We build loading cells for sheet-metal plants, in which panels are lifted out of racks and laid on machines.
We need a six-axis industrial robot arm with its own floor stand, as the standard machine for these cells.

1. Quantity: 3,000 a year.
2. It handles 210 kg continuously, anywhere in its range. The load's centre may lie up to 200 mm beyond the tool face and 150 mm off the face's axis.
3. Reach is 2,655 mm from the vertical turning axis to the wrist centre. At 2.0 m from that axis, the wrist centre must get to every height from 0.75 to 2.9 m above the floor, because our racks are tall.
4. Stations stand all round it, so it must turn through a full circle. Base, shoulder and elbow must each reach at least 95°/s, and each wrist axis at least 125°/s.
5. The tool face follows ISO 9409-1-125-6-M10.
6. Grippers need compressed air at 5 bar, 24 V and at least four signal lines, available on the arm.
7. The stand is anchored to a concrete floor within 1.1 m by 1.1 m. Arm and stand together weigh no more than 1,850 kg.
8. A fork truck must be able to lift the arm off its stand. Its forks are 150 mm wide and 60 mm thick, with their centres 1,000 mm apart.
9. Our control cabinet stands apart and feeds 400 V motors. The arm must hold its load when power fails, and must still know its position after it has been unplugged.
10. If control fails, base, shoulder and elbow must be stopped mechanically within 10° of their working limits, against the full torque of their drives.
11. Protection is at least IP54: the halls are dusty, and coolant splashes.
12. A damaged wrist must be replaceable on site without dismantling the rest of the arm.

---

**What 210 kg at full reach asks of the shoulder**

The load weighs 2,060 N. With its centre 200 mm beyond the tool face and 150 mm off axis, and the face 240 mm from the wrist centre, it acts √(440² + 150²) = 465 mm from the wrist.

I split the reach into a shoulder 312 mm in front of the turning axis, a lower arm of 1,075 and a forearm of 1,280 whose axis lies 225 above the elbow, so elbow to wrist is 1,300. With the lower arm 76° forward, reach is 312 + 1,043 + 1,300 = 2,655 mm.

About the shoulder, the load then asks 2,060 × (2.343 + 0.465) = 5.8 kN m. I estimate the arm's own weight at another 4.6, so 10.4 in all. A servo of 30 N m and 4,000 rpm behind a reducer of 219 gives 30 × 219 × 0.86 = 5.6 kN m. Even geared down to the 95°/s limit, a ratio of 253, it gives only 6.5. The shoulder needs help.

A counterweight on a 0.6 m lever would have to weigh about 900 kg to supply 5.3 kN m, which breaks the mass limit. I use a spring balancer behind the shoulder instead: three nested compression springs in a can on trunnions, pulling on a pin 235 mm behind the axis. The pull rises from 11.5 kN upright to 23 kN at 76° forward, where the lever is 232 mm: 5.3 kN m. The worst remainder comes 30 to 40° forward, at about 5.4 kN m against 5.6 rated. That is the tightest of the six drives.

It also settles the forearm's material. In iron, its tube would weigh some 12 kg more and use 0.15 of the 0.2 kN m left. Forearm and elbow housing are therefore A356. Turret and lower arm are ductile iron, where stiffness matters more than weight.

I consider driving the elbow from the turret through a parallel link. It would take a 29 kg motor off the elbow, worth 29 × 9.81 × 1.075 = 0.3 kN m, but it adds a linkage and restricts the fold. The motor stays on the elbow.

**How high to stand**

The shoulder lies 670 mm above the arm's sole. Bolted to the floor, the arm would reach only 2.34 m high at 2.0 m out. The 2.9 m shelf needs at least 560 mm of stand, and the 0.75 m position allows at most about 950. I choose 860. The pedestal is a column of four bent 12.7 mm panels between flame-cut plates, all S235. Peak shoulder torque, balancer and overhang add up to about 20 kN m. With the arm over a corner, that pulls at most 20 / 1.16 = 17 kN on one of the four M20 anchors.

**Six drives**

Each joint has a bought cycloidal reducer whose main bearings also carry the link, so no separate joint bearings are needed, apart from one that steadies the far side of the tilting wrist. Three large servos serve base, shoulder and elbow, and three of 12 N m the wrist.

| Axis | Load asks, kN m | Rated / peak | Speed, °/s | Motor, rpm |
|---|---|---|---|---|
| J1 | acceleration only | 4.5 / 11 | 120 | 3,770 |
| J2 | 5.4 | 5.6 / 12 | 105 | 3,830 |
| J3 | 4.9 | 5.4 / 11 | 110 | 3,910 |
| J4 | 1.0 | 1.36 / 2.7 | 140 | 3,660 |
| J5 | 1.0 | 1.36 / 2.7 | 140 | 3,620 |
| J6 | 0.31 | 0.735 / 1.4 | 220 | 3,140 |

The base reducer is hollow, so the harness rises on the turning axis. Its motor stands beside it and drives a hollow gear, 20 to 92 teeth.

**Three shafts through one forearm**

Motors in the wrist would be simple to gear. But each is 260 mm long with its encoder cap, and their cables would have to twist with J4 through ±360°. I put all three on the elbow, in an L round the forearm's axis, and run three concentric shafts forward: 45, 30 and 17 mm. The price is coupling: turning J4 also turns J5 and J6, and the controller must correct for it.

The inner shaft is the delicate one. Over 0.88 m between its sockets, a 17 × 9 tube whirls at about 3,000 rpm and it runs at 2,090. J5 and J6 plug into the wrist through splines, so the wrist comes off at its flange once twelve M10 are out.

The spur gears are 42CrMo4 bar, quenched and tempered, then hobbed last on finished seats, so no later quench distorts them. Gas nitriding protects the flanks. The mitre pairs are bought hardened and lapped.

**Stopping a joint that turns more than once round**

J1 covers 370°, so a fixed block would stop it short. The turret's pin instead swings a lever on the base against one of two buffers. J2 and J3 have pins in polyurethane sleeves that meet cast dogs. All stops begin 3° beyond the controller's limits.

**Castings, sheet and cables**

At 3,000 a year, patterns and cores pay their way. The base is sand-cast grey iron. The turret's upright is a closed box with 22 mm walls, which needs a core and a core print through its sides. The lower arm has 13 mm walls and a trough for the harness. The two small wrist covers have simple draft and suit a gravity die. Hoods, guards and plates are laser-cut sheet, and the five identical cable clamps are stamped.

The harness stands free between a clip in the base and one on a mast. About 0.6 m lies on the J1 axis, so 188° of turn is some 313° per metre; I specify torsion cables for 360. It then loops outside J2 and J3, clamped on both sides of each. An 8 mm air hose and an eight-core tool cable end at sockets on the elbow's front, and their extensions run along the forearm. Four cells on the base keep the encoder counts.

**Putting it together**

The pedestal is anchored, levelled and grouted. The harness is threaded through the base and clipped under it while that can still be reached. Base, J1 reducer and turret then go on as one unit, followed by the shoulder drive, lower arm, elbow, and the forearm with its wrist. The balancer is closed under a press, jacked out 3 mm and pinned on with the arm upright. The rest of the harness, guards and grease follow. The fork brackets bolt to the base's corners.

**Against the brief**

- Volume: the processes suit 3,000 a year; not costed.
- 210 kg: every axis is within its rating on estimated weights, but J2 by only 4% and J3 by 9%, which doesn't settle it. Before release, both must be worked out with the modelled weights; above 5.6 kN m at J2 or 5.4 at J3, that joint needs a higher ratio, which gives up to 6.5 at 95°/s, or a larger motor. Then to be tested, together with the reducers' tilting load.
- Reach: met, 2,655 mm. Heights at 2.0 m: met, 0.66 to 3.2 m.
- Full circle: met, 370°. Speeds: met, 105°/s at the slowest main axis and 140°/s at the wrist.
- Tool face: met, six M10 on 125 mm, a bore of 80 H7 and a pin hole of 10 H7. Air at 5 bar through an 8 mm polyurethane hose, 24 V and six signal lines for the four asked: met.
- Floor: met, a 1,000 mm square plate. The anchors' hold at 17 kN is still to be calculated for the buyer's concrete. Mass: met, about 1,580 kg.
- Forks: they fit the pockets, which are 184 × 84 mm inside and 1,000 apart; the balance with the arm folded is to be tested.
- Power failure: spring brakes close without power; their holding torque is to be tested. Position memory: met, the cells stay wired to the encoders when the arm is unplugged. Supply: met, all six servos take 400 V.
- Stops: missed. Contact at 3° is met, but the rear dog on the aluminium elbow is too weak: I estimate 178 MPa with drive, weight and load together, where the alloy yields at 190. That is too little for a casting that has to catch arm and load: before release, the dog must be strengthened until it sees at most 190 / 1.5 = 127 MPa. What has to be worked out is how much thicker its root must be, and how large a fillet fits where it rises from its foot, as the pin's tip passes only 5 mm above that. The model still has the weak dog. The strength of all the stops is then to be tested. Whether they also absorb a crash at full speed within the 10° has to be worked out from the moving masses; after one, the stops are renewed.
- IP54: lip seals, O-rings and sealant are in place; to be tested.
- Wrist exchange: met, with twelve screws to undo and two splined shafts that pull apart.

I accept two more narrow margins: the inner shaft runs at 70% of its whirling speed, and the springs would see 822 of the 840 MPa allowed if pressed solid, though 70 mm of travel remain at the shoulder's working limit. The springs' fatigue life isn't shown: it must be calculated for the stroke from upright to 76° forward.

design.py (build123d, millimetres) builds the pieces and their assembly, and ends with product, the parts list, where each made piece names the folder of its shop programs. Its other words: bodies: what moves as one, the first standing still; joins: how the copies of a body hold; joints: a tree, each at 0 in the pose drawn; stops: copies that meet at the end of a range; loops: pins that close a linkage; couples: gears, screws, belts and cables; followers: pushed along until they touch; springs: their two ends; order: each copy with the way it comes from, and how far; show: about six seconds of the product at work; stands: false if it is held, hung or bolted down; mounted: what a wall, door or bench holds; pushed: stays until it is moved on; yearly: how many are made in a year; spec: the ratings, loads, sizes and flows of such a product; drives: what moves each axis; tools: tool points with their payload; harnesses: wires and cables with their ends, holds and runs, cut to length. Part 1 of 5:

FILE: design.py
"""Six-axis handling robot, 210 kg payload and 2655 mm reach, on a welded pedestal."""

import math
from bisect import bisect
from functools import cache
from itertools import accumulate, pairwise
from typing import NamedTuple

from build123d import *


# ---------------------------------------------------------------- axes and pose
# Each link has its own frame: x forward, y to the robot's left, z up or along the lower arm.
PEDESTAL_H = 860
SHOULDER_X, SHOULDER_Z = 312, 670
LOWER_ARM_L, ELBOW_OFFSET, FOREARM_L, FLANGE_X = 1075, 225, 1280, 240
POSE = {"J1": -87, "J2": 40, "J3": -17, "J4": 0, "J5": 57, "J6": 0}
# J3 is counted against the lower arm; with J2 it covers 362 degrees against the horizon.
# The limits are the controller's. J1 to J3 meet their hard stops OVERRUN degrees beyond them.
LIMITS = {"J1": (-185, 185), "J2": (-60, 76), "J3": (-76, 150), "J4": (-360, 360), "J5": (-125, 125), "J6": (-360, 360)}
OVERRUN = 3

X, Y, Z = Vector(1, 0, 0), Vector(0, 1, 0), Vector(0, 0, 1)

# ---------------------------------------------------------------- shop standards
STOCK = 3  # on the machined faces of castings
LEAD, EDGE_BREAK = 0.5, 1  # lead-in chamfer; the chamfer on flame-cut and cast rims that a hand meets
BRUSHED = 0.3  # edge break on laser blanks that are too long for the tumbler; they are brushed, with no step of their own
SLIDE, PRESS, TIGHT = 0.04, 0.01, 0.03  # off a shaft that slides in; on a bearing journal; off a seat that grips its ring
DRIVEN, RUBBER, EASE = 0.09, 0.3, 0.1  # on a bush or cup that is driven in; on a seal's rubber coat; more play at large pilots
# Screws are of class 12.9, set with a threadlocker that also seals those which end in a gear room
# Those that carry an axis on aluminium have hardened washers, and are tightened only as far as class 8.8
# The connector box, and faces of gear rooms that have no O-ring, are closed with liquid flange sealant
PITCH = {4: 0.7, 5: 0.8, 6: 1, 8: 1.25, 10: 1.5, 12: 1.75, 16: 2, 20: 2.5, 30: 2}
TAP_DRILL = {4: 3.3, 5: 4.2, 6: 5, 8: 6.8, 10: 8.5, 12: 10.2, 16: 14, 20: 17.5, 30: 28}
CLEAR = {4: 4.5, 5: 5.5, 6: 6.6, 8: 9, 10: 11, 12: 13.5, 16: 17.5, 20: 22}
HEAD = {4: (7, 3), 5: (8.5, 4), 6: (10, 5), 8: (13, 6), 10: (16, 8), 12: (18, 10), 16: (24, 14), 20: (30, 17)}  # ISO 4762: head, key
END_WASHER_T = {6: 3, 8: 5}  # by thread: the hardened washer of an end screw spans the bore of the gear that it clamps
DRILL_POINT, JIG_POINT = 140, 118  # on the mills, and on the drill press
# DIN 6885 by shaft: wide, high, sunk. The J4 tube takes a narrower key, of the low form.
KEYS = {24: (8, 7, 4), 32: (10, 8, 5), 45: (10, 6, 3.5)}
# From their wheels to their reducers, J5 and J6 are driven through involute splines, whose flanks bear 33 MPa at most at peak torque.
# They have the module and the tooth counts of DIN 5480, but a gear's full depth and 20 degrees
SPLINE_M, SPLINE_PLAY, HOB_ROOM, NECK_R, BROACH_ROOM, HUB_PILOT = 0.5, 0.02, 6.5, 3.2, 3, 4
BEARINGS = {"6202": (15, 35, 11), "6902": (15, 28, 7), "6704": (20, 27, 4), "6806": (30, 42, 7), "6007": (35, 62, 14), "6908": (40, 62, 12),
            "6008": (40, 68, 15), "16011": (55, 90, 11), "6012": (60, 95, 18), "6824": (120, 150, 16)}
OPEN_BEARINGS = ("16011",)  # it runs in the wrist's grease, behind a lip seal
DOWELS = {6: 16, 10: 24, 16: 40}  # ISO 2338: length by diameter
# A diamond pin's head bears on two lands, which are set across the line to the pilot or round dowel, and so leaves their distance free
DIAMOND_LAND, SLOT_TRAVEL = 1.5, 2


class Round(NamedTuple):
    """A turned piece along z from start: (diameter, up to z) outside and inside; grooves outside and reliefs inside, as (diameter, from, to)."""
    start: float
    outside: list
    inside: list = []
    grooves: list = []
    reliefs: list = []


class Seat(NamedTuple):
    """A milled round face or bore: its floor is at `at`, and it opens toward `up`. cored: the hollow that is there before."""
    at: tuple
    up: Vector
    d: float
    depth: float = STOCK + 1
    cored: float = 0
    fit: bool = False
    lead: bool = True


class Ring(NamedTuple):
    """A milled ring groove between two diameters, with its floor at `at`."""
    at: tuple
    up: Vector
    bore: float
    d: float
    depth: float


class Pad(NamedTuple):
    """A milled flat, long by wide round `at`, with the corners that the cutter leaves."""
    at: tuple
    up: Vector
    long: float
    wide: float
    depth: float = STOCK + 1
    cutter: float = 50


class Rim(NamedTuple):
    """The chamfered edge of a face at `at`: round, or a square that is d across with corners of that radius. way: 1 outside, -1 in a bore."""
    at: tuple
    up: Vector
    d: float
    corner: float = 0
    way: int = 1


class Slot(NamedTuple):
    """A milled slot for a dowel, with its mouth at `at`: d wide, and SLOT_TRAVEL longer than that `along`."""
    at: Vector
    up: Vector
    along: Vector
    d: float
    depth: float


class Holes(NamedTuple):
    """Drilled holes with their mouths at `points`; tap: the thread, cut `thread` deep; flat: a counterbore."""
    points: list
    up: Vector
    d: float
    depth: float
    tap: int = 0
    thread: float = 0
    flat: bool = False
    ream: bool = False
    point: float = DRILL_POINT


class Sheet(NamedTuple):
    """Sheet that is bent along y: the straight legs, the angles between them, and the inside radius."""
    t: float
    legs: tuple = ()
    angles: tuple = ()
    radius: float = 0


class Gear(NamedTuple):
    """A spur gear: its blank, its teeth between two heights, and the shaft that it is keyed or splined to."""
    blank: Round
    module: float
    teeth: int
    face: tuple
    shaft: int = 0


class Mitre(NamedTuple):
    """A straight mitre gear below its apex: the hub lies between `front` and `back` from the apex."""
    module: float
    teeth: int
    face: float
    shaft: int
    front: float
    back: float
    hub: float
    collar: float


class Motor(NamedTuple):
    """A servo motor: flange face at z = 0, shaft up."""
    square: float
    length: float
    pilot: float
    circle: float
    screw: int
    flange: float
    shaft: int
    shaft_l: float
    cap: float
    plug: int


class Reducer(NamedTuple):
    """A cycloidal reducer below its output face. Depths: the case's nose, its flange, its end. Then diameters, and bolts (thread, circle, angles)."""
    nose: float
    flange_at: tuple
    length: float
    pilot: float
    drum: float
    flange: float
    body: float
    hollow: float
    sun: float
    cranks: float
    case_bolts: tuple
    carrier_bolts: tuple
    ratio: int


def spaced(count, first=0):
    return tuple(first + k * 360 / count for k in range(count))


def face_plane(at, up):
    """The plane of a face; its x is the link's x, or level where the face looks along x."""
    return Plane(Vector(at), x_dir=X if abs(up.X) < 0.01 else Z.cross(up), z_dir=up)


def spots(at, up, points):
    return [face_plane(at, up).from_local_coords(p) for p in points]


def polar(circle, angles):
    return [(circle / 2 * math.cos(math.radians(a)), circle / 2 * math.sin(math.radians(a))) for a in angles]


def corners(long, wide):
    return [(i * long / 2, j * wide / 2) for i, j in ((-1, -1), (1, -1), (1, 1), (-1, 1))]


def spline_teeth(d):
    return round(d / SPLINE_M) - 2


def spline_bore(d):
    return d - 4 * SPLINE_M


def spline_neck(d, low):
    """The groove behind a shaft's spline, a little under its root, that the hob runs out in."""
    return d - 4.8 * SPLINE_M, low, low + HOB_ROOM


def spline_relief(d, low):
    """The chip room at the floor of a splined socket."""
    return d + SPLINE_M, low, low + BROACH_ROOM


def tapped(at, up, points, size, thread):
    return Holes(spots(at, up, points), up, TAP_DRILL[size], thread + 2 * PITCH[size], size, thread, flat=size > 24)


def drilled(at, up, points, size, through):
    return Holes(spots(at, up, points), up, CLEAR[size], through + 1)


def reamed(at, up, points, d, depth=0):
    """H7 holes; without a depth, they take half a dowel."""
    return Holes(spots(at, up, points), up, d, depth or DOWELS[d] / 2 + 1, ream=True)


def zero_hole(at, up, depth=7):
    """Each axis has one on both its links. At its zero they line up for a gauge: one pin through both at J1 to J3, a bridge with two pins at the wrist."""
    return reamed(at, up, [(0, 0)], 6, depth)


def grease_port(at, up, wall, sink=2):
    """A spot face for a sealing plug, and its M10 hole through the wall."""
    return [Holes([Vector(at) + up * sink], up, 21, sink, flat=True), Holes([Vector(at)], up, TAP_DRILL[10], wall + 8, 10, min(wall + 4, 24))]


# ---------------------------------------------------------------- bought drives
LARGE_MOTOR = Motor(square=174, length=235, pilot=114.3, circle=200, screw=12, flange=18, shaft=32, shaft_l=66, cap=124, plug=40)
SMALL_MOTOR = Motor(square=130, length=210, pilot=110, circle=145, screw=8, flange=14, shaft=24, shaft_l=58, cap=114, plug=23)
MOTOR_PILOT_H, MOTOR_SHOULDER, MOTOR_CAP_H, SOCKET_H = 8, 10, 50, 16
MOTOR_SEAL = (52, 7)  # DIN 3760, outside and width: it lies in the pilot, and keeps the gears' grease from the brake
HUB_BOLTS = (12, 230, tuple(group + 12.5 * k for group in spaced(3, 0) for k in range(-4, 5)))
REDUCERS = {
    "J1": Reducer(16, (16, 73), 108, 320, 320, 440, 370, 116, 144, 230, (12, 404, spaced(16, 11.25)), (16, 250, spaced(12, 15)), 41),
    "J2": Reducer(55, (55, 80), 135, 264, 330, 410, 336, 60, 48, 176, (12, 374, spaced(20, 9)), HUB_BOLTS, 219),
    "J3": Reducer(41, (41, 63), 106, 264, 292, 344, 284, 60, 48, 150, (12, 316, spaced(20, 9)), HUB_BOLTS, 213),
    "J4": Reducer(10, (10, 56), 92, 146, 146, 212, 176, 56, 60, 104, (8, 194, spaced(18)), (10, 126, spaced(12, 15)), 61),
    "J5": Reducer(6, (38, 52), 62, 138, 138, 228, 176, 42, 36, 98, (10, 202, spaced(12, 15)), (10, 112, (45, 75, 165, 195, 285, 315)), 81),
    "J6": Reducer(22, (22, 44), 66, 124, 132, 190, 140, 24, 24, 72, (10, 164, spaced(6, 30)), (8, 102, spaced(12, 15)), 57),
}
CRANK_GEAR_W, CARRIER_PILOT_H, INPUT_WEB = 8, 8, 14
# Diameter and angles, on the carrier's bolt circle. The pilot centres each carrier, and one diamond pin clocks it.
# J5 has three round dowels, which share the torque with its six screws. They are pressed in over posts of the carrier,
# and lie in radial slots of the wrist body, so that all go in and all bear.
CARRIER_DOWELS = {"J1": (10, [180]), "J2": (10, [180]), "J3": (10, [180]), "J4": (6, [180]), "J5": (10, spaced(3, 60)), "J6": (6, [180])}
# J3's case stands on aluminium. At their mean preload its screws hold 15.7 kN m by friction, its pilot centres it, and one diamond pin on their circle keeps its zero
J3_CASE_DOWEL = polar(REDUCERS["J3"].case_bolts[1], [90])
J3_CASE_JACKS = [p for circle in (304, 330) for p in polar(circle, spaced(2, 18))]  # small threads in pairs, for drawing it off

# ---------------------------------------------------------------- hard stops
# Each is a pin pressed into a bore, in a polyurethane sleeve: (diameter, from, to) along the pin.
STOP_FIT, SLEEVE_GRIP = 0.06, 1.5  # on the pin, s6 in H7; off the sleeve's bore
STOP_PIN, STOP_SLEEVE = Round(-45, [(40 + STOP_FIT, 0), (40, 50)]), (60, 0, 42)  # J1 and J3
J2_STOP_PIN, J2_STOP_SLEEVE = Round(-55, [(50 + STOP_FIT, 0), (50, 72)]), (72, 0, 70)
# J1 turns more than once round, so the turret's pin swings a lever on the base against one of two buffers
J1_STOP_R, LEVER_X, LEVER_L, LEVER_W, LEVER_REST = 275, 415, 172, 36, 120
STOP_LEVER, LEVER_SHIM, LEVER_SCREW = Sheet(38.1), 1.5, (20, 40, 16, 22)  # screw: shoulder and thread
J1_STRIKE = (X * J1_STOP_R).rotate(Axis.Z, LIMITS["J1"][1] + OVERRUN - 180) - X * LEVER_X
LEVER_SWING = J1_STRIKE.get_angle(-X) + math.degrees(math.asin((STOP_PIN.outside[-1][0] + LEVER_W) / 2 / J1_STRIKE.length))
LEVER_BUFFERS = [X * LEVER_X + Vector(-LEVER_REST, side * (LEVER_W + STOP_SLEEVE[0]) / 2).rotate(Axis.Z, -side * LEVER_SWING) for side in (1, -1)]
# J2's two buffers on the turret each meet a dog on the lower arm's inner side. Angles are from upright, toward the front.
J2_STOP_R, J2_STOP_ANGLES, J2_DOG_T, J2_DOG_Y, J2_DOG_HEIGHTS = 244, (206, 120), 44, 54, (94, 80)
J3_STOP_R, J3_STOP_ANGLE, J3_DOG_Y = 208, 141, 136  # J3's, on the lower arm, meets two dogs on the elbow
# Behind each dog's face, and out from the axis. The front dog leans on the chest.
# The rear one stands on a foot that runs out along the drum both ways, and that the pin's tip passes over
J3_DOG_OUTLINES = [(0, 140), (0, 224, 5), (52, 210, 30), (93, 147, 5), (60, 108)], [(0, 140), (0, 236, 5), (54, 218, 30), (90, 146, 5), (60, 108)]
J3_DOG_FOOT, J3_DOG_FOOT_Y = [(-110, 140), (-4, 246, 20), (60, 225, 36), (131, 64), (40, 50)], (50, 90)

# ---------------------------------------------------------------- pedestal and base
# The floor plate is levelled and then grouted, so that it bears on the floor under the column
FLOOR_PLATE, FLOOR_PLATE_W, FLOOR_PLATE_R, FLOOR_VENT, ANCHOR_PITCH, JACK_PITCH = Sheet(25.4), 1000, 40, 40, 820, (920, 700)
TOP_PLATE, TOP_PLATE_W, TOP_PLATE_R = Sheet(31.75), 620, 24
COLUMN_W, PANEL_W, PANEL_T, PANEL_R = 540, 400, 12.7, 22
COLUMN_H = PEDESTAL_H - FLOOR_PLATE.t - TOP_PLATE.t
PANEL_LEG = (COLUMN_W - PANEL_W) / 2 - PANEL_R - PANEL_T
COLUMN_PANEL = Sheet(PANEL_T, (PANEL_LEG, PANEL_W - 2 * (PANEL_R + PANEL_T), PANEL_LEG), (90, 90), PANEL_R)
BASE_W, BASE_FLAT, BASE_H, BASE_WALL, BASE_DECK, BASE_FOOT = 610, 300, 155, 18, 20, 36
BASE_BOSS_D, BASE_BOSS_H, BASE_CEILING, BASE_HOLE = 480, 190, 146, 170
BASE_BOLTS = corners(550, 440) + corners(440, 550)
BOX_X, BOX_W, BOX_WINDOW = 465, 300, (240, 84)  # the connector box at the back
# Its room is closed by a cast floor and a partition: from x, to x, wide, above z. The harness leaves it through a grommet: bore, hole, wall
BOX_ROOM, BOX_GROMMET, HARNESS_Z = (284, 442, 244, 16), (36, 56, 14), 56
BOX_PARTITION = Vector(BOX_ROOM[0] - BOX_GROMMET[2], 0, HARNESS_Z)
EARTH_SILL, EARTH_ROW, PANEL_EARTH_AT = (444, 18, 45), [(-20, 0), (0, 0), (20, 0)], (-30, 28)  # the earth screws inside the box
J1_DRAIN, J1_DRAIN_SUNK, J1_DRAIN_R = (0, 220, 171), 32, 138  # the plug in the base's boss, and the way up through the reducer's carrier
BASE_DOWELS = corners(484, 484)[::2]
BASE_RIB_T, BASE_RIB, BASE_RIB_ANGLES = 22, [(154, 160), (154, 132), (262, 72), (312, 20), (330, 20), (330, 160)], spaced(8, 22.5)  # under the deck
BASE_STEP, BASE_STEP_SIZE, BASE_NOTCH = (76, -222, 180), (130, 140), (54, 64, 7)
FORK_X, FORK_FACE, FORK_POST = 273, 303, (62, 114)  # each bracket is screwed to a post on a corner, clear of the base's bolts
FORK_FOOT, FORK_FOOT_SIZE, FORK_BOLTS, FORK_FOOT_Z = Sheet(15.88), (68, 108), corners(30, 84), 58
FORK_POCKET, FORK_Y, FORK_Z = (200, 100, 8, 110), 500, 104  # wide, high, wall, long
FORK_ARM, FORK_ARM_H, FORK_EYE = Sheet(50.8), 48, 40  # it runs on under the pocket
CONNECTOR_PANEL, PANEL_SIZE, PANEL_Z = Sheet(4.76), (284, 126), 76
PANEL_BOLTS = corners(264, 106) + [(0, -53), (0, 53)]
# Heavy-duty bulkhead housings: size, y, length of the cut-out, pitch of the screws
SOCKETS = {"Power socket": ("24B", -60, 112, 130), "Signal socket": ("16B", 72, 86, 103)}
SOCKET_Z, SOCKET_CUT_H, SOCKET_ROWS, AIR_AT, EARTH_AT = -14, 36, 32, (100, 26), (-96, -54)  # from the panel's middle
BATTERY_BOX, BATTERY_AT, BATTERY_BOLTS = (104, 130, 90), (385, -153, 150), [(-30, -50), (30, -50)]

# ---------------------------------------------------------------- turret
J1_FACE = BASE_BOSS_H - CARRIER_PILOT_H
TABLE_Z, TABLE_D, DOME_Z = J1_FACE + REDUCERS["J1"].flange_at[1], 544, 372
CENTRE_GEAR_Z, CENTRE_GEAR_BOLTS = 308, polar(168, spaced(6))
CENTRE_GEAR = Gear(Round(-4, [(282, 24), (128, 32), (120 + PRESS, 48)], [(186, 0), (112, 48)]), 3, 92, (-4, 24))
J1_PINION = Gear(Round(MOTOR_SHOULDER, [(48, 46), (66, 72)], [(32, 67), (42, 72)]), 3, 20, (46, 72), 32)
J1_MOTOR_AT = (0, -CENTRE_GEAR.module * (CENTRE_GEAR.teeth + J1_PINION.teeth) / 2, 375)
CABLE_PIPE, PIPE_BOLTS = Round(-8, [(156, 0), (116 - SLIDE, 10), (110, 189)], [(98, 189)]), polar(138, spaced(4, 45))
PIPE_SEAL = (110, 130, 12)  # DIN 3760
PIPE_LID, PIPE_LID_D, PIPE_LID_BOLTS = Sheet(3.04), 154, polar(143, spaced(3, 90))
LID_GROMMET = (80, 88, PIPE_LID.t)  # the harness fills a fifth of it, and turns freely
# The harness stands free on the J1 axis up to a clip on the mast. Its two branches arch over from there, and go down through a clip on each side
CABLE_MAST, MAST_BOLTS, MAST_Z, TRUNK_CLIP = Sheet(7.94), [(-160, 495), (-185, 560)], 720, 36
MAST_Y, MAST_CLIPS = -TRUNK_CLIP / 2 - 2.5, [(TRUNK_CLIP, -TRUNK_CLIP / 2 - 14), (30, -75), (20, 58)]  # size, and the x of the screw
MAST_OUTLINE = [(-176, 478), (-142, 478), (-40, MAST_Z - 16), (72, MAST_Z - 16), (72, MAST_Z + 16), (-100, MAST_Z + 16), (-207, 566)]
J2_FACE, J2_MOTOR_Y, SHOULDER_D, MOTOR_BOSS = 105, -85, 428, 196
J2_SEAT = J2_FACE - REDUCERS["J2"].flange_at[1]
# rows of the upright: height, from x, to x, from y, to y, fullness
UPRIGHT = [(282, 105, 256, -112, 96, 4), (340, 108, 312, -108, 76, 4), (420, 112, 400, -100, 36, 5), (500, 112, 472, -88, 20, 6), (590, 112, 508, -66, 16, 6), (670, 140, 484, -44, 12, 6)]
# It is a closed box with walls of 22. Its hollow as (x, z) and as (y, z), and the core's print through both sides: x, z, diameter
HOLLOW_SIDE = [(138, 392), (184, 358), (206, 304), (234, 304), (236, 326), (266, 326), (300, 366), (396, 452), (456, 524), (384, 486), (312, 470), (225, 492), (138, 568)]
HOLLOW_END = [(-84, 290), (54, 290), (48, 340), (12, 410), (-2, 480), (-4, 580), (-48, 580), (-66, 500), (-77, 420)]
UPRIGHT_CORE_HOLE = (290, 408, 48)
J1_ZERO, J2_ZERO, J3_ZERO = Vector(210, 147, 0), Vector(37, 0, 226), Vector(-27, 0, -192)  # the zero holes, from their axes
HORN = [(-205, 318), (-60, 318), (-60, 430), (-150, 560), (-235, 700), (-330, 650), (-205, 455)]
TRUNNION_X, BALANCER_Y, HORN_GAP, HORN_T, HORN_BOSS = -280, 175, 304, 38, 124
HORN_Y = BALANCER_Y + HORN_GAP / 2 + HORN_T
CABLE_GUARD, GUARD_BOLTS = Sheet(7.94), [(-130, 365), (150, 365), (-130, 480)]
GUARD_SPARES, GUARD_LEDGES, BACK_WALL_X, BACK_WALL_SPARES = [(140, 459), (140, 512)], (-140, 110), -201, [(-170, 360), (-170, 396)]
GUARD_PAD, GUARD_PAD_SIZE, GUARD_PADS, GUARD_PAD_THREADS = Sheet(CABLE_GUARD.t), (86, 32), [(76, 517), (-67, 553)], polar(56, spaced(2))  # for a tool's cable clamps
GUARD_OUTLINE = [(-165, 345), (185, 345), (205, 420), (205, 560), (60, 560), (20, 575), (-165, 600)]
J2_HOOD, J2_HOOD_L = Sheet(2.28, (120, 42, 132, 42, 120), (45, 45, 45, 45), 4), 250
J2_HOOD_CORNER, J2_HOOD_TOP, HOOD_EDGE = J2_HOOD.legs[1] / math.sqrt(2) + J2_HOOD.radius, MOTOR_BOSS / 2 + 10, 8
J2_HOOD_HALF, J2_HOOD_FOOT = J2_HOOD.legs[2] / 2 + J2_HOOD_CORNER, J2_HOOD_TOP - J2_HOOD_CORNER - J2_HOOD.legs[0]  # inside, from the J2 axis
J1_HOOD, J1_HOOD_W, J1_HOOD_FOOT, J1_HOOD_BOLTS = Sheet(4.76, (382, 50, 128), (45, 45), 6), 230, 35, corners(80, 46)

# ---------------------------------------------------------------- balancer, along its x from the trunnions
CRANK_R = 235
CAN_D, CAN_WALL, CAN_BACK, CAN_FRONT, CAN_RIM = 270, 12, -315, 236, 292
CAN_BORE, CAN_BOLTS, CAN_NOSE = 240, polar(266, spaced(8, 22.5)), 276
SPRING_SEAT, PISTON_T, PISTON_D = 254, 16, 228
ROD_D, ROD_THREAD, EYE_D, EYE_W, EYE_L, ROD_SHOULDER = 50, 30, 96, 52, 78, 618
ROD = Round(EYE_L - 35, [(ROD_THREAD, EYE_L), (ROD_D - SLIDE, ROD_SHOULDER), (ROD_THREAD, ROD_SHOULDER + PISTON_T + 26)], [],
            [(27, EYE_L - 5, EYE_L), (27, ROD_SHOULDER + PISTON_T - 6, ROD_SHOULDER + PISTON_T - 1)])  # from the rod pin
# Wire, outside, active coils, free length. Together they pull 11.5 kN with the arm upright, and 23 kN fully forward,
# where they are 290 long and still 70 to 76 from solid
# Their ends are ground. Pressed solid they see 822 MPa at most, where EN 13906-1 allows 840 in hot-coiled bar of this size.
# They are quenched and tempered, preset and shot-peened, with no step of their own
SPRINGS = {"Outer spring": (21, 228, 8.5, 770), "Middle spring": (16, 174, 11.5, 780), "Inner spring": (13, 130, 14.5, 610)}
# Each end coil lies in a groove of its own, in the cover and in the piston, which keeps the springs 6 apart
SPRING_GROOVES, SPRING_SUNK = [(d - 2 * wire - 2, d + 2) for wire, d, _, _ in SPRINGS.values()], 8
# Off the robot, the eye's foot rests on the cover's iron nose, clear of the sunk bush
EYE_FOOT_D, BUSH_SUNK = 84, 2
ROD_BUSH, NEEDLE_BEARING = (ROD_D, 60, 70), (50, 58, 22)
BUSH_OVERSIZE = 0.06  # the bush is bought with an E7 bore, and driven in over a mandrel, on which it closes to H7
NEEDLE_PIN, NEEDLE_SEAT = NEEDLE_BEARING[0] - 0.01, NEEDLE_BEARING[1] - TIGHT  # h6 and N6, as a drawn cup needs
THRUST_WASHER, TRUNNION_D, END_PLAY = (50.5, 61, 1.5), 62, 0.2  # the pins' shoulders locate the can, and the eye floats in its slot
PIN_HEAD, PIN_BOLTS, PIN_GRIP = (100, 12), polar(78, spaced(6)), 6  # the screws lie flush in the head
TRUNNION_PIN = Round(-HORN_T - 24, [(NEEDLE_PIN, -HORN_T), (TRUNNION_D - SLIDE, 0), PIN_HEAD])
ROD_PIN = Round(-136, [(NEEDLE_PIN, 0), PIN_HEAD])
CAN_CAP, CAN_CAP_D, CAN_CAP_BOLTS = Sheet(3.04), 156, polar(126, spaced(2))

# ---------------------------------------------------------------- lower arm
ARM_PARTING, ARM_WALL, J3_FACE = 190, 13, 148
SHOULDER_HUB, ELBOW_HUB = 172, 148  # radii
# rows: along the arm, from x, to x, from y, to y
LOWER_ARM = [(-SHOULDER_HUB, -172, 172, 102, 236), (10, -172, 172, 102, 238), (120, -128, 182, 102, 246), (220, -62, 194, 102, 258), (340, -42, 210, 104, 276),
             (480, -50, 214, 116, 284), (640, -70, 205, 143, 284), (770, -98, 192, 146, 282), (900, -130, 168, 146, 277),
             (1060, -148, 148, 146, 272), (LOWER_ARM_L + ELBOW_HUB, -148, 148, 146, 272)]
ARM_LUG = [(40, -146, 150, 108, 230), (150, -100, 104, 108, 238), (225, -66, 66, 108, 242), (CRANK_R + 66, -66, 66, 108, 242)]
LUG_FACE, LUG_SLOT, LUG_BOSS_D, HUB_BOSS_D = 247, 58, 108, 280
SHOULDER_WEB, ELBOW_WEB, SHOULDER_RECESS, ELBOW_RECESS = 175, 248, 296, 258
ARM_PLATE, ARM_PLATE_SIZE, ARM_PLATE_AT, ARM_PLATE_BOLTS = Sheet(3.04), (160, 244), (70, 290, 490), corners(130, 208)
ARM_CLAMPS = [(62, 270, 262), (24, 286, 850)]
ARM_BOSSES = [(-20, 274, 335), (184, 276, 385), (-42, 280, 630), (174, 280, 640), (-84, 278, 880), (132, 278, 885)]
ARM_SPARES = [(276, (112, 20, 2), (306, 330)), (284, (82, -16, -36), (790, 814))]  # threads for a tool's cable clamps: y, the x and the z
ARM_RIM_BOSSES = [(-8, 240, -166), (-166, 244, 0), (141, 254, 171), (162, 254, 171)]
ARM_BACK_PADS, ARM_BACK_PAD = [(-53, 168, 495), (-58, 168, 541)], (42, 28)
GROOVE_W, GROOVE_FLOOR = 66, 232
SLEEVE_D, CLAMP_W, CLAMP_BOLTS = 50, 44, [(-42, 0), (42, 0)]
CLAMP_T, CLAMP_R = 2.28, 3
CABLE_CLAMP = Sheet(CLAMP_T, (22, SLEEVE_D - 2 * CLAMP_R - CLAMP_T, SLEEVE_D - 2 * CLAMP_R, SLEEVE_D - 2 * CLAMP_R - CLAMP_T, 22), (90, -90, -90, 90), CLAMP_R)
LINER_BORE, LINER_LIP, GATHER = 29, 6, 36  # at each clamp the wide sleeve is gathered with tape, and rubber squeezes the bundle of 31
LINER_L = CLAMP_W + 2 * LINER_LIP
TURRET_CLIP, ELBOW_CLIP, JUNCTION_HOLE = (162, -134, 405), (150, -76, 28), (167, -22, 0)
BASE_CLIP, TURRET_CLAMP, TURRET_CLAMP_TURN, GUARD_CLAMP = (220, TRUNK_CLIP / 2 + 14, HARNESS_Z - MAST_Y), (30, 215, 392), -25, (175, 480)

# ---------------------------------------------------------------- elbow and forearm
J3_SEAT, J3_MOTOR_Y, ELBOW_D = J3_FACE - REDUCERS["J3"].flange_at[1], -2, 350
GEARBOX_BACK, GEARBOX_FRONT, GEARBOX_HALF, CHEST_RIGHT = 150, 278, 140, -100
CHEST = [(60, -172), (190, -160), (GEARBOX_FRONT, -95), (GEARBOX_FRONT, 130), (60, 130)]
CHEST_Y, SIDE_HOLE, FRONT_WINDOW = 41, (222, 0, -40), (92, 64)  # a solid web with small openings carries the gearbox
SIDE_COVER, SIDE_COVER_BOLTS = Sheet(2.28), [(256, 96), (256, -76), (186, -128), (196, 96)]
SIDE_COVER_OUTLINE = [(140, -146), (190, -146), (268, -88), (268, 108), (140, 108)]
FRONT_PLATE, FRONT_PLATE_SIZE, FRONT_PLATE_AT, FRONT_PLATE_BOLTS = Sheet(3.04), (150, 150), (GEARBOX_FRONT, -8, -2), corners(128, 128) + [(-64, 0), (64, 0)]
ELBOW_BRACKET, ELBOW_BRACKET_BOLTS, ELBOW_CLAMP = Sheet(7.94), [(56, 210), (96, 210)], (262, 204)
ELBOW_BRACKET_OUTLINE = [(42, 194), (150, 194), (225, 150), (288, 150), (288, 258), (225, 258), (150, 226), (42, 226)]
# The gear stack, along z from the motors' face
WRIST_CENTRES, WRIST_MOTOR_ANGLES = 100, {"J4": 45, "J5": 135, "J6": 225}
WHEELS = {
    "J4": Gear(Round(88, [(148, 106), (68, 120), (60 + PRESS, 138), (58, 150)], [(62, 100), (56, 102), (36, 108), (45, 150)]), 2, 72, (88, 106), 45),
    "J5": Gear(Round(64, [(136, 82), (45, 88), (40 + PRESS, 100)], [(42, 73), (37, 74), (24, 76), (spline_bore(30), 100)], reliefs=[spline_relief(30, 76)]), 2, 66, (64, 82), 30),
    "J6": Gear(Round(29, [(30 + PRESS, 36), (33, 40), (124, 58), (33, 66), (30 + PRESS, 73)], [(12, 48), (spline_bore(17), 73)], reliefs=[spline_relief(17, 48)]), 2, 60, (40, 58), 17),
}
PINIONS = {
    "J4": Gear(Round(MOTOR_SHOULDER, [(46, 87), (60, 107)], [(24, 59), (34, 107)]), 2, 28, (87, 107), 24),
    "J5": Gear(Round(MOTOR_SHOULDER, [(46, 63), (72, 83)], [(24, 59), (34, 83)]), 2, 34, (63, 83), 24),
    "J6": Gear(Round(MOTOR_SHOULDER, [(46, 39), (84, 59)], [(24, 59)]), 2, 40, (39, 59), 24),
}
# The spur gears are cut from quenched and tempered bar, and hobbed last, on their finished seats: flanks can't be ground here, so no quench follows
# Their flanks bear 680 MPa at most at peak torque, and the bar endures 760. Against wear they are gas-nitrided, with no step of their own
BACKLASH = 0.08  # off each gear's teeth: a pair runs free with its centres 0.22 too close
WAVE_SPRING = (37, 41.5, 0.5, 2.5)  # bore, outside, strip, fitted height: it takes up the stack's tolerance and growth
J4_FACE, ROOT_SPIGOT, ROOT_FLANGE, ROOT_BOLTS = 1048, (156, 8), (238, 22), polar(208, spaced(12, 15))
ROOT_DOWEL = Y * -104
J4_SEAT = J4_FACE - REDUCERS["J4"].flange_at[1]
FOREARM_ROOT_D, FOREARM_NECK_D, FOREARM_BELL_D, FOREARM_COLLAR, FOREARM_WALL = 162, 128, 214, 872, 12
FOREARM_PADS = (480, 760)  # bosses for the tool's hoses
# The drive shafts: outside, bore, from x, to x, length of the key or spline at each end. Each floats between the floors of two sockets.
# The thinnest whirls at 3000 rpm, and runs at 2090
SHAFTS = {"J4": (45, 34, GEARBOX_BACK + 108.5, 944.5, 28), "J5": (30, 22, GEARBOX_BACK + 76.5, 1077.5, 24), "J6": (17, 9, GEARBOX_BACK + 48.5, 1104.5, 24)}
SHAFT_SEATS = {"J4": (44, 40), "J5": (32, 120), "J6": (32, 32)}
J4_SEAL, J4_SEAL_X = (60, 80, 8), 918  # DIN 3760, in the wall that closes J4's grease room
TUBE_SEAL = (SHAFTS["J5"][0], 40, 7)  # DIN 3760, in the nose of J4's input gear: it closes that room round the J5 tube

# ---------------------------------------------------------------- wrist, about its centre
WRIST_BACK = J4_FACE - FOREARM_L
WRIST_FLANGE_D, WRIST_FLANGE_T, NECK_D, BARREL_D, BARREL_HALF, BARREL_BORE = 206, 18, (104, 98), 136, 62, 90
BORE_CAP, BORE_CAP_X = (80, 8), 46  # closes the hole that the small mitre gear goes in by
J5_SEAL, J5_SEAT_L = (55, 90, 8), 19.5  # DIN 3760, outside the bearing that steadies the gear case
SHIM = 0.5  # DIN 988, behind each mitre gear; chosen at assembly to set the backlash
LARGE_MITRE = Mitre(3, 26, 11, 35, 38, 58 - SHIM, 52, 42)
SMALL_MITRE = Mitre(3, 16, 9, 15, 17, 33 - SHIM, 26, 19)
# Splines: diameter, from, to. Behind each neck a plain land carries the shim and the back of the hub
MITRE_SPLINES, CROSS_SPLINE = {LARGE_MITRE: (35, -48.5, -33), SMALL_MITRE: (15, -24.5, -SMALL_MITRE.front - 0.5)}, (15, -111.5, -95.5)
LARGE_NECK, SMALL_NECK = (spline_neck(d, low - HOB_ROOM) for d, low, _ in MITRE_SPLINES.values())
SMALL_NOSE = (15 - SLIDE, MITRE_SPLINES[SMALL_MITRE][2])
STUB_PLAY = 0.15  # the J6 stub's end play between the quill's two shoulders
QUILL = Round(WRIST_BACK, [(40 + PRESS, WRIST_BACK + 15), (45, -80), (42, -72), (35 + PRESS, -58), (35 - SLIDE, -33)],
              [(spline_bore(30), WRIST_BACK + 30), (27, -166 + STUB_PLAY), (25, -164), (22, -42), (24, -40), (28, -33)],
              [(33, -38, -36.4), LARGE_NECK], [spline_relief(30, WRIST_BACK + 30 - BROACH_ROOM)])
# The J6 stub runs in two bearings in the quill. The J6 shaft plugs into it as the J5 tube does into the quill, so the wrist pulls off at its flange
J6_SOCKET = (17, -200, -175)
J6_STUB = Round(J6_SOCKET[1], [(26, -171), (22.5, -170), (20 + PRESS, -165), (19, -40), (15 - PRESS, -33), SMALL_NOSE], [], [SMALL_NECK], [spline_relief(17, J6_SOCKET[2] - BROACH_ROOM)])
CROSS_SHAFT = Round(CROSS_SPLINE[1], [(15 - SLIDE, -86), (15 + PRESS, -75), (19, -44), (15 + PRESS, -33), SMALL_NOSE], [], [spline_neck(15, CROSS_SPLINE[2]), SMALL_NECK])
BEARING_SLEEVE = Round(-88, [(88, -80), (62 - SLIDE, -62), (55 - SLIDE / 2, -33)], [(35, -75), (30, -44), (35, -33)])
SLEEVE_BOLTS = polar(75, spaced(4, 45))
CROSS_GEAR = Gear(Round(-112, [(112, -97), (30, -89), (21, -86)], [(spline_bore(15), -86 - HUB_PILOT), (15, -86)]), 2, 54, (-112, -97), 15)
LAY_X = CROSS_GEAR.module * CROSS_GEAR.teeth
FORK_HALF, RING_D, GEAR_CASE_D, GEAR_FLOOR, GEAR_RIM = 66, 228, 152, 80, 120
RING_Y = -BARREL_HALF - REDUCERS["J5"].flange_at[0]
GEAR_COVER_BOLTS = [(x + LAY_X * (x > 0), y) for x, y in polar(135, (-67.5, -22.5, 22.5, 67.5, 112.5, 157.5, 202.5, 247.5))] + [(LAY_X / 2, 67.5), (LAY_X / 2, -67.5)]
GEAR_COVER_H, WRIST_COVER_H, WRIST_COVER_FLAT = 18, 32, 110
# ISO 9409-1-125-6-M10: 160 outside, a centring bore of 80 H7, and a pin hole of 10 H7
FLANGE_T, FLANGE_CIRCLE, FLANGE_CAP = 18, 125, (40, 7)
TOOL_FLANGE = Round(-4, [(160, FLANGE_T)], [(REDUCERS["J6"].pilot, 0), (FLANGE_CAP[0], FLANGE_T - 8), (80, FLANGE_T)])
J6_FACE = FLANGE_X - FLANGE_T
J6_SEAT = J6_FACE - REDUCERS["J6"].flange_at[1]


# ---------------------------------------------------------------- features that many pieces share
def outline(points, plane=Plane.XY):
    """A sketch through (u, v) or (u, v, corner radius)."""
    with BuildSketch() as sketch:
        with BuildLine():
            Polyline([p[:2] for p in points], close=True)
        make_face()
        for u, v, radius in (p for p in points if len(p) > 2):
            fillet(sketch.vertices().sort_by_distance((u, v, 0))[0], radius)
    return plane * sketch.sketch


def spun(points, at=(0, 0, 0), up=Z):
    """A solid of revolution about `up` through `at`, from (radius, height) or (radius, height, corner radius)."""
    return face_plane(at, up) * Solid.revolve(outline(points, Plane.XZ).face(), 360, Axis.Z)


def slab(points, plane, low, high, edge=0):
    """An outline drawn out along its plane's normal, with its two rims rounded."""
    with BuildPart() as part:
        extrude(outline(points, plane.offset(low)), high - low, dir=plane.z_dir)
        if edge:
            fillet([e for f in part.faces().filter_by(Axis((0, 0, 0), plane.z_dir)) for e in f.edges()], edge)
    return part.part


def side_slab(points, y0, y1, edge=0):
    """The same for an outline in (x, z)."""
    return slab(points, Plane.XZ, -y1, -y0, edge)


def soft(points, radius, shift=(0, 0)):
    return [(u + shift[0], v + shift[1], radius) for u, v in points]


def tube(bore, d, low, high):
    return spun([(bore / 2, low), (d / 2, low), (d / 2, high), (bore / 2, high)])


def boss(at, up, d, high, edge=2):
    """A round cast boss with its top at `at`, drafted 3 degrees."""
    return spun([(0, -high), (d / 2 + high / 20, -high), (d / 2, 0, edge), (0, 0)], at, up)


def block(at, up, long, wide, high, radius=8, draft=3):
    """An oblong cast boss with its top at `at`."""
    plane, flare = face_plane(at, up), draft / 30
    with BuildPart() as part:
        loft([outline(soft(corners(long + grow, wide + grow), radius + grow / 2), plane.offset(-grow / flare)) for grow in (high * flare, 0)])
    return part.part


def contour(start, steps, way):
    """The (radius, z) line of a row of diameters, with a lead-in on each outer corner; way is 1 outside, -1 in a bore."""
    points, low = [], start
    for k, (d, high) in enumerate(steps):
        r = d / 2
        before, after = (not 0 <= j < len(steps) or way * (d - steps[j][0]) > 3 * LEAD for j in (k - 1, k + 1))
        points += [(r - way * LEAD, low), (r, low + LEAD)] if before else [(r, low)]
        points += [(r, high - LEAD), (r - way * LEAD, high)] if after else [(r, high)]
        low = high
    return points


def turned(shape):
    """The revolve of a turned piece, less its grooves and reliefs."""
    bore = contour(shape.start, shape.inside, -1) or [(0, shape.start), (0, shape.outside[-1][1])]
    with BuildPart() as part:
        revolve(outline(contour(shape.start, shape.outside, 1) + bore[::-1], Plane.XZ), Axis.Z)
        for d, low, high in shape.grooves:
            add(tube(d, d + 8, low, high), mode=Mode.SUBTRACT)
        for d, low, high in shape.reliefs:
            add(tube(0, d, low, high), mode=Mode.SUBTRACT)
    return part.part


def edge_break(d, corner, way):
    """What the chamfer mill takes off the rim of a face on z = 0."""
    r, out = d / 2, way * EDGE_BREAK
    if not corner:
        return spun([(r - 2 * out, EDGE_BREAK), (r + out, -2 * EDGE_BREAK), (r + out, EDGE_BREAK)])
    with BuildPart() as part:
        Box(d + 2, d + 2, 2 * EDGE_BREAK)
        with BuildSketch(Plane.XY.offset(-EDGE_BREAK)):
            RectangleRounded(d, d, corner)
        extrude(amount=2 * EDGE_BREAK, taper=45, mode=Mode.SUBTRACT)
    return part.part


def dowel_slot(d, depth):
    with BuildPart() as part:
        with BuildSketch():
            SlotCenterToCenter(SLOT_TRAVEL, d)
        extrude(amount=-depth)
    return part.part


def machine(cuts):
    """Takes seats, rings, pads, rims, slots and holes off the part that is being built."""
    tools = []
    for cut in cuts:
        if isinstance(cut, Seat):
            r = cut.d / 2
            mouth = [(r, cut.depth - LEAD), (r + LEAD, cut.depth)] if cut.fit and cut.lead else [(r, cut.depth)]
            tools.append(spun([(0, 0), (r, 0), *mouth, (0, cut.depth)], cut.at, cut.up))
        elif isinstance(cut, Ring):
            tools.append(face_plane(cut.at, cut.up) * tube(cut.bore, cut.d, 0, cut.depth))
        elif isinstance(cut, Pad):
            tools.append(slab(soft(corners(cut.long, cut.wide), cut.cutter / 2), face_plane(cut.at, cut.up), 0, cut.depth))
        elif isinstance(cut, Slot):
            tools.append(Plane(cut.at, x_dir=cut.along, z_dir=cut.up) * dowel_slot(cut.d, cut.depth))
        elif isinstance(cut, Rim):
            tools.append(face_plane(cut.at, cut.up) * edge_break(cut.d, cut.corner, cut.way))
        else:
            r = cut.d / 2
            point = 0 if cut.flat else r / math.tan(math.radians(cut.point / 2))
            mouth = [(r, -cut.thread), (cut.tap / 2, -cut.thread), (cut.tap / 2, 1)] if cut.tap else [(r, 1)]
            hole = spun([(0, -cut.depth - point), (r, -cut.depth), *mouth, (0, 1)])
            tools += [face_plane(p, cut.up) * hole for p in cut.points]
    add(tools, mode=Mode.SUBTRACT, clean=False)


def keyway_top(shaft):
    wide, high, sunk = KEYS[shaft]
    return shaft / 2 - sunk + high + 0.3


def hub_keyway(shaft, low, high):
    return Solid.make_box(keyway_top(shaft), KEYS[shaft][0], high - low, Plane((0, -KEYS[shaft][0] / 2, low)))


def key(shaft, length, z=0):
    """A round-ended parallel key where it lies on the +x side of its shaft."""
    wide, high, sunk = KEYS[shaft]
    with BuildPart() as part:
        with BuildSketch(Plane((shaft / 2 - sunk, 0, z), x_dir=Z, z_dir=X)):
            SlotOverall(length, wide)
        extrude(amount=high)
    return part.part


def k_factor(sheet):
    return 0.38 if sheet.radius <= sheet.t else 0.43


def stations(sheet):
    """Along the flat's x: where each leg and each bend begins, and the end."""
    bends = [math.radians(abs(a)) * (sheet.radius + k_factor(sheet) * sheet.t) for a in sheet.angles]
    return [0, *accumulate(v for pair in zip(sheet.legs, [*bends, 0]) for v in pair)][:-1]


def folded(flat, sheet):
    """The flat, bent: its first leg stays on z = 0."""
    marks, place, box = stations(sheet), Location(), flat.bounding_box()
    with BuildPart() as part:
        if not sheet.legs:
            extrude(flat, sheet.t, dir=Z)
        for k, angle in enumerate([*sheet.angles, 0][:len(sheet.legs)]):
            low, high = marks[2 * k:2 * k + 2]
            leg = (flat & outline([(low, box.min.Y - 1), (high, box.min.Y - 1), (high, box.max.Y + 1), (low, box.max.Y + 1)])).face()
            plate = Solid.extrude(leg, Z * sheet.t)
            add(place * plate)
            if angle:
                hinge = Vector(high, 0, sheet.t + sheet.radius if angle > 0 else -sheet.radius)
                add(place * Solid.revolve(plate.faces().sort_by(Axis.X)[-1], abs(angle), Axis(hinge, Y * -angle)))
                place = place * Pos(hinge) * Rot(0, -angle, 0) * Pos(-hinge) * Pos(high - marks[2 * k + 2], 0, 0)
    return part.part


def brushed(sheet):
    """A flat or folded sheet with its outline broken on both sides."""
    with BuildPart() as part:
        add(sheet)
        sides = [Shell(smooth_run(face, part.faces())) for face in part.faces().sort_by(SortBy.AREA)[-2:]]
        rims = [edge for side in sides for edge in side.edges() if sum(edge in face.outer_wire().edges() for face in side.faces()) == 1]
        chamfer(rims, BRUSHED)
    return part.part


def smooth_run(first, faces):
    """A face, and all that follow on from it without a corner."""
    run = [first]
    for face in run:
        run += [other for edge in face.edges() for other in faces
                if other not in run and edge in other.edges() and face.normal_at(edge @ 0.5).dot(other.normal_at(edge @ 0.5)) > 0.99]
    return run


def blank(points, *holes):
    """A flat outline, less round holes given as (diameter, centres)."""
    with BuildSketch() as sketch:
        add(outline(points))
        for d, centres in holes:
            with Locations(*centres):
                Circle(d / 2, mode=Mode.SUBTRACT)
    return sketch.sketch


def half_tooth(module, teeth, r, backlash=BACKLASH):
    """Half the angle of a 20 degree involute tooth at radius r."""
    pitch, pressure = module * teeth / 2, math.radians(20)
    roll = math.acos(min(pitch * math.cos(pressure) / r, 1))
    return (math.pi * module / 2 - backlash) / (2 * pitch) + math.tan(pressure) - pressure - math.tan(roll) + roll


def spline_flanks(d, play, rises=(-1.25, 0, 1.2)):
    """The points of each flank, in turn round a spline that has a tooth on +x; rises: in modules above the pitch circle."""
    teeth = spline_teeth(d)
    radii = [SPLINE_M * (teeth / 2 + rise) for rise in rises]
    return [[polar(2 * r, [turn + side * math.degrees(half_tooth(SPLINE_M, teeth, r, -play))])[0] for r in radii[::-side]] for turn in spaced(teeth) for side in (-1, 1)]


@cache
def spline_section(d, play):
    arcs = [Edge.make_three_point_arc(*flank) for flank in spline_flanks(d, play)]
    return Wire([edge for arc, after in pairwise([*arcs, arcs[0]]) for edge in (arc, Edge.make_line(arc @ 1, after @ 0))])


def spline_gaps(d, low, high):
    """What the hob takes off a shaft."""
    return Pos(0, 0, low - LEAD) * Solid.extrude(Face(Wire.make_circle(d / 2 + 1), [spline_section(d, 0)]), Z * (high - low + 2 * LEAD))


def round_neck(d, low, high):
    """A spline's neck with a round flank on each side of its floor."""
    with BuildPart() as part:
        with BuildSketch(Plane.XZ):
            with Locations((d / 2 + NECK_R, (low + high) / 2)):
                SlotCenterToCenter(high - low, 2 * NECK_R, rotation=90)
        revolve(axis=Axis.Z)
    return part.part


def hub_spline(d, low, high):
    """What the broach takes out of a hub."""
    return Pos(0, 0, low) * Solid.extrude(Face(spline_section(d, SPLINE_PLAY)), Z * (high - low))


def broached(shape, d):
    """Where a turned piece is broached for a shaft, as (diameter, from, to): right through, or down to the floor of its socket."""
    sockets = [(low, high) for (_, low), (bore, high) in pairwise([(0, shape.start), *shape.inside]) if shape.reliefs and bore == spline_bore(d)]
    return d, *(sockets[0] if sockets else (shape.start, shape.outside[-1][1]))


def spur(gear):
    """A spur gear with a tooth, and its keyway or a groove of its spline, on +x."""
    pitch = gear.module * gear.teeth / 2
    root, tip = pitch - 1.25 * gear.module, pitch + 1.05 * gear.module
    foot = max(root, pitch * math.cos(math.radians(20)))
    flank = [Vector(r, 0).rotate(Axis.Z, 180 / gear.teeth - math.degrees(half_tooth(gear.module, gear.teeth, r))) for r in (root, foot, (foot + tip) / 2, tip)]
    with BuildSketch() as gap:
        with BuildLine():
            if foot > root:
                Line(*flank[:2])
            ThreePointArc(*flank[1:])
            mirror(about=Plane.XZ)
            Line(flank[0], (flank[0].X, -flank[0].Y))
            Polyline(flank[3], (tip + 1, 0), (flank[3].X, -flank[3].Y))
        make_face()
    with BuildPart() as part:
        add(turned(gear.blank))
        with BuildSketch(Plane.XY.offset(gear.face[0])):
            with PolarLocations(0, gear.teeth, 180 / gear.teeth):
                add(gap.sketch)
        extrude(amount=gear.face[1] - gear.face[0], dir=Z, mode=Mode.SUBTRACT)
        if gear.shaft:
            add((hub_keyway if gear.shaft in KEYS else hub_spline)(*broached(gear.blank, gear.shaft)), mode=Mode.SUBTRACT)
    return part.part


def cone_point(gear, rise, across=0):
    """A point on a mitre gear's back cone, `rise` above the pitch cone."""
    pitch, step = gear.module * gear.teeth / 2, rise / math.sqrt(2)
    return Vector(pitch + step, across, step - pitch)


def toe_scale(gear):
    return 1 - gear.face / cone_point(gear, 0).length


def mitre_flank(gear):
    """One flank of the gap on +x, at the heel: its root, and three points of its arc."""
    teeth = gear.teeth * math.sqrt(2)
    pitch = gear.module * teeth / 2
    arc = [Vector(r, 0).rotate(Axis.Z, 180 / teeth - math.degrees(half_tooth(gear.module, teeth, r))) for r in (pitch + k * gear.module for k in (-0.6, 0.25, 1.1))]
    return [cone_point(gear, -1.25 * gear.module, 0.4 * gear.module), *(cone_point(gear, p.X - pitch, p.Y) for p in arc)]


def mitre_lines(gear):
    """The outside and the inside of a mitre gear's blank, as (radius, z) from the back forward."""
    tip, root = cone_point(gear, gear.module), cone_point(gear, -2 * gear.module)
    toe = tip * toe_scale(gear)
    dish = toe.X - 0.5 - (gear.front + toe.Z)
    outside = [(gear.collar / 2, -gear.back), (gear.collar / 2, 1 - gear.back), (gear.hub / 2, 1 - gear.back), (gear.hub / 2, root.Z), (root.X, root.Z),
               (tip.X - 0.3, tip.Z - 0.3), (tip.X - 0.3, tip.Z * (1 - 0.3 / tip.X)), (toe.X, toe.Z)]
    bore = [(gear.shaft, HUB_PILOT - gear.back), (spline_bore(gear.shaft), -gear.front)]
    return outside, [*contour(-gear.back, bore, -1), (max(dish, gear.shaft / 2 + 7), -gear.front), (toe.X - 0.5, toe.Z)]


def mitre(gear):
    """A mitre gear with a tooth and a groove of its spline on +x."""
    outside, inside = mitre_lines(gear)
    sections = []
    for size in (toe_scale(gear) - 0.12, 1.08):
        left = [p * size for p in mitre_flank(gear)]
        right = [Vector(p.X, -p.Y, p.Z) for p in left]
        flanks = [edge for side in (left, right) for edge in (Edge.make_line(*side[:2]), Edge.make_three_point_arc(*side[1:]))]
        sections.append(Wire([*flanks, Edge.make_line(left[0], right[0]), Edge.make_line(left[3], right[3])]))
    gap = Solid.make_loft(sections, ruled=True)
    with BuildPart() as part:
        revolve(outline(outside + inside[::-1], Plane.XZ), Axis.Z)
        with PolarLocations(0, gear.teeth, 180 / gear.teeth):
            add(gap, mode=Mode.SUBTRACT)
        add(hub_spline(gear.shaft, -gear.back, -gear.front), mode=Mode.SUBTRACT)
    return part.part

# ---------------------------------------------------------------- sculpted bodies
def cross_section(x, y0, y1, z0, z1, above, below, mid, slope):
    """The outline across X at x: y0 to y1 wide at height mid, z0 to z1 high. Fullness above and below: 2 an ellipse, 6 nearly square."""
    y, half, halves = (y0 + y1) / 2, (y1 - y0) / 2, []
    for high, power in ((z1 - mid, above), (z0 - mid, below)):
        lean = min(slope * abs(high), 0.6 * half)
        turns = [k * math.pi / 200 for k in range(201)]
        rise = [abs(math.sin(t)) ** (2 / power) if 0 < k < 200 else 0 for k, t in enumerate(turns)]
        fine = [(x, y + (half - lean * r) * math.copysign(abs(math.cos(t)) ** (2 / power), math.cos(t)), mid + high * r) for t, r in zip(turns, rise)]
        run = [0, *accumulate(map(math.dist, fine, fine[1:]))]
        marks = [(bisect(run, s := run[-1] * k / 12) - 1, s) for k in range(1, 12)]
        points = [fine[0], *(tuple(a + (b - a) * (s - run[i]) / (run[i + 1] - run[i]) for a, b in zip(fine[i], fine[i + 1])) for i, s in marks), fine[-1]]
        ways = [way.normalized() * (run[-1] / 12) for way in (Vector(0, -lean, high), *(Vector(fine[i + 1]) - fine[i] for i, _ in marks), Vector(0, -lean, -high))]
        halves += [Edge.make_spline(points[k:k + 5], [ways[k], ways[k + 4]], parameters=list(range(5)), scale=False) for k in (0, 4, 8)]
    return Wire(halves)


def barrel(row, depth):
    """Rows that close an end as a barrel about Z."""
    x, y0, y1, z0, z1, above, below, mid = row
    y, rows = (y0 + y1) / 2, []
    for f in (0.12, 0.2, 0.3, 0.4, 0.5, 0.6, 0.7, 0.8, 0.87, 0.93, 0.97, 0.99, 1):
        thin = 1 - (1 - f) ** 4 * 1.3
        rows.append((x + depth * (1 - math.sqrt(1 - f * f)), y + (y0 - y) * f, y + (y1 - y) * f, mid + (z0 - mid) * thin, mid + (z1 - mid) * thin, above, below, mid))
    return rows


def even(rows, count):
    """Rows at even steps, on curves that pass through the given ones and never overshoot them."""
    steps = [math.hypot(b[0] - a[0], max(abs(v - u) for u, v in zip(a[1:5], b[1:5]))) for a, b in zip(rows, rows[1:])]
    rates = [[(v - u) / h for u, v in zip(a, b)] for a, b, h in zip(rows, rows[1:], steps)]
    slopes = [rates[0], *([2 * p * q / (p + q) if p * q > 0 else 0 for p, q in zip(a, b)] for a, b in zip(rates, rates[1:])), rates[-1]]
    out = []
    for i in range(count):
        s, k = i * sum(steps) / (count - 1), 0
        while k < len(steps) - 1 and s > steps[k]:
            s, k = s - steps[k], k + 1
        t, h = s / steps[k], steps[k]
        out.append([(1 + 2 * t) * (1 - t) ** 2 * a + t * (1 - t) ** 2 * h * p + t * t * (3 - 2 * t) * b + t * t * (t - 1) * h * q
                    for a, b, p, q in zip(rows[k], rows[k + 1], slopes[k], slopes[k + 1])])
    return out


def sculpted(rows, at, count=14, start=0, end=0, draft=2.5, stretches=1):
    """A smooth drafted solid along the X of `at`, through rows (x, y0, y1, z0, z1, above, below, mid); start and end are the radii of barrels."""
    rows = [*(barrel(rows[0], start) if start else rows[:1]), *rows[1:-1], *(barrel(rows[-1], -end)[::-1] if end else rows[-1:])]
    sections = [at * cross_section(*row, math.tan(math.radians(draft))) for row in even(rows, count)]
    step = (count - 1) // stretches
    first, *rest = [Solid.make_loft(sections[k:k + step + 1]) for k in range(0, count - 1, step)]
    return first.fuse(*rest, glue=True) if rest else first


def hollowed(rows, wall):
    return [(x, y0 + wall, y1 - wall, z0 + wall, z1 - wall, *rest) for x, y0, y1, z0, z1, *rest in rows]


# ---------------------------------------------------------------- castings: the rough piece, its machining, the finished piece
# The edges that spot faces, pads and holes leave on a cast skin are broken 0.3 by hand before painting, and drawn sharp
# Pilots over 100 mm are finished with an end mill, not bored
def case_holes(name, at, up, thread):
    size, circle, angles = REDUCERS[name].case_bolts
    return tapped(at, up, polar(circle, angles), size, thread)


def carrier_holes(name, at, up, through):
    size, circle, angles = REDUCERS[name].carrier_bolts
    return drilled(at, up, polar(circle, angles), size, through)


def dowel_holes(name, at, up):
    """In the face that a carrier is bolted to."""
    d, angles = CARRIER_DOWELS[name]
    return reamed(at, -up, polar(REDUCERS[name].carrier_bolts[1], angles), d)._replace(up=up)


def stop_seat(pin, at, up, deep=STOCK + 1):
    """A spot face, and the bore that grips a stop pin."""
    return [Seat(at, up, 96, deep), Seat(Vector(at) + up * pin.start, up, pin.outside[-1][0], -pin.start, fit=True)]


def dog_places(name, angles, sense):
    """For each end of an axis: the turn about y that points a link's z at the buffer, and the side along x that the dog lies on."""
    return [(Rot(0, angle + sense * (limit + end * OVERRUN), 0), sense * end) for angle, limit, end in zip(angles, LIMITS[name], (-1, 1))]


def motor_holes(motor, at, up):
    return tapped(at, up, polar(motor.circle, spaced(4, 45)), motor.screw, 20 if motor.screw > 8 else 18)


def motor_seat(motor, at, up, cutter=50):
    """The face, pilot bore and four threads that a motor needs."""
    deep = MOTOR_PILOT_H + 2
    return [Pad(at, up, motor.square + 4, motor.square + 4, cutter=cutter), Seat(Vector(at) - up * deep, up, motor.pilot, deep, motor.pilot - 10, True), motor_holes(motor, at, up)]


def base_plan(inset, z):
    """The base seen from above: a square with cut corners, and the connector box."""
    a, b, c = BASE_W / 2 - inset, BASE_FLAT / 2 - inset * math.tan(math.pi / 8), BOX_W / 2 - 6 - inset
    half = [(BOX_X - 2 - inset, c), (a + b - c, c), (b, a), (-b, a), (-a, b)]
    return outline(soft(half + [(x, -y) for x, y in half[::-1]], 16), Plane.XY.offset(z))


BASE_FOOT_HOLES = drilled((0, 0, BASE_FOOT), Z, BASE_BOLTS, 20, BASE_FOOT)
BASE_CARRIER_HOLES = carrier_holes("J1", (0, 0, BASE_CEILING), -Z, J1_FACE - BASE_CEILING + STOCK)
BASE_CLIP_HOLE = tapped(BASE_CLIP, -Z, [(0, 0)], 6, 12)
BASE_PANEL_HOLES = tapped((BOX_X, 0, PANEL_Z), X, PANEL_BOLTS, 6, 12)
BASE_EARTH_HOLE = tapped((BOX_X, 0, PANEL_Z), X, [EARTH_AT], 6, 12)  # on bare iron, in a notch of the panel
BOX_EARTH_HOLES = tapped(EARTH_SILL, X, EARTH_ROW, 6, 12)
BOX_EARTH_FACES = Holes([p + X * 2 for p in BOX_EARTH_HOLES.points], X, 16, 2, flat=True)  # left bare
J1_DRAIN_FACE, J1_DRAIN_HOLE = grease_port(J1_DRAIN, Y, J1_DRAIN[1] - J1_DRAIN_R - 6, J1_DRAIN_SUNK)
J1_DRAIN_RISER = Holes([Vector(0, J1_DRAIN_R, J1_FACE)], Z, 10, J1_FACE - J1_DRAIN[2] + 5)
BASE_BATTERY_HOLES = tapped(BATTERY_AT, -Y, BATTERY_BOLTS, 6, 12)
FORK_SEATS = [(Vector(x, y, FORK_FOOT_Z), Y * math.copysign(1, y)) for x, y in corners(2 * FORK_X, 2 * FORK_FACE)]
BASE_FORK_HOLES = [tapped(at, up, FORK_BOLTS, 12, 26) for at, up in FORK_SEATS]
BASE_DOWEL_HOLES, BASE_J1_DOWEL = reamed((0, 0, 0), -Z, BASE_DOWELS, 16), dowel_holes("J1", Z * J1_FACE, Z)
LEVER_HOLE = tapped((LEVER_X, 0, BASE_BOSS_H), Z, [(0, 0)], LEVER_SCREW[2], LEVER_SCREW[3] + 2)
BASE_SOLE_CUTS = [Pad((x, y, 0), -Z, 150, 150) for x, y in corners(480, 480)] + [BASE_DOWEL_HOLES]
BASE_CEILING_CUTS = [Seat((0, 0, BASE_CEILING), -Z, 296, cored=BASE_HOLE), Seat(BASE_CLIP, -Z, 44), BASE_CLIP_HOLE, BASE_CARRIER_HOLES]
BASE_TOP_CUTS = [Seat((0, 0, BASE_BOSS_H), Z, BASE_BOSS_D + 4, cored=300), Seat((0, 0, J1_FACE), Z, REDUCERS["J1"].pilot + EASE, CARRIER_PILOT_H, BASE_HOLE - 10, True),
                 BASE_J1_DOWEL, J1_DRAIN_RISER, Seat(J1_ZERO + Z * BASE_BOSS_H, Z, 48), zero_hole(J1_ZERO + Z * BASE_BOSS_H, Z, 12), Pad((350, 0, BASE_BOSS_H), Z, 250, 320), LEVER_HOLE,
                 *(stop_seat(STOP_PIN, p + Z * BASE_BOSS_H, Z)[1] for p in LEVER_BUFFERS)]
BASE_SPOT_FACES = Holes(spots((0, 0, BASE_FOOT + 2), Z, BASE_BOLTS), Z, 40, 2, flat=True)
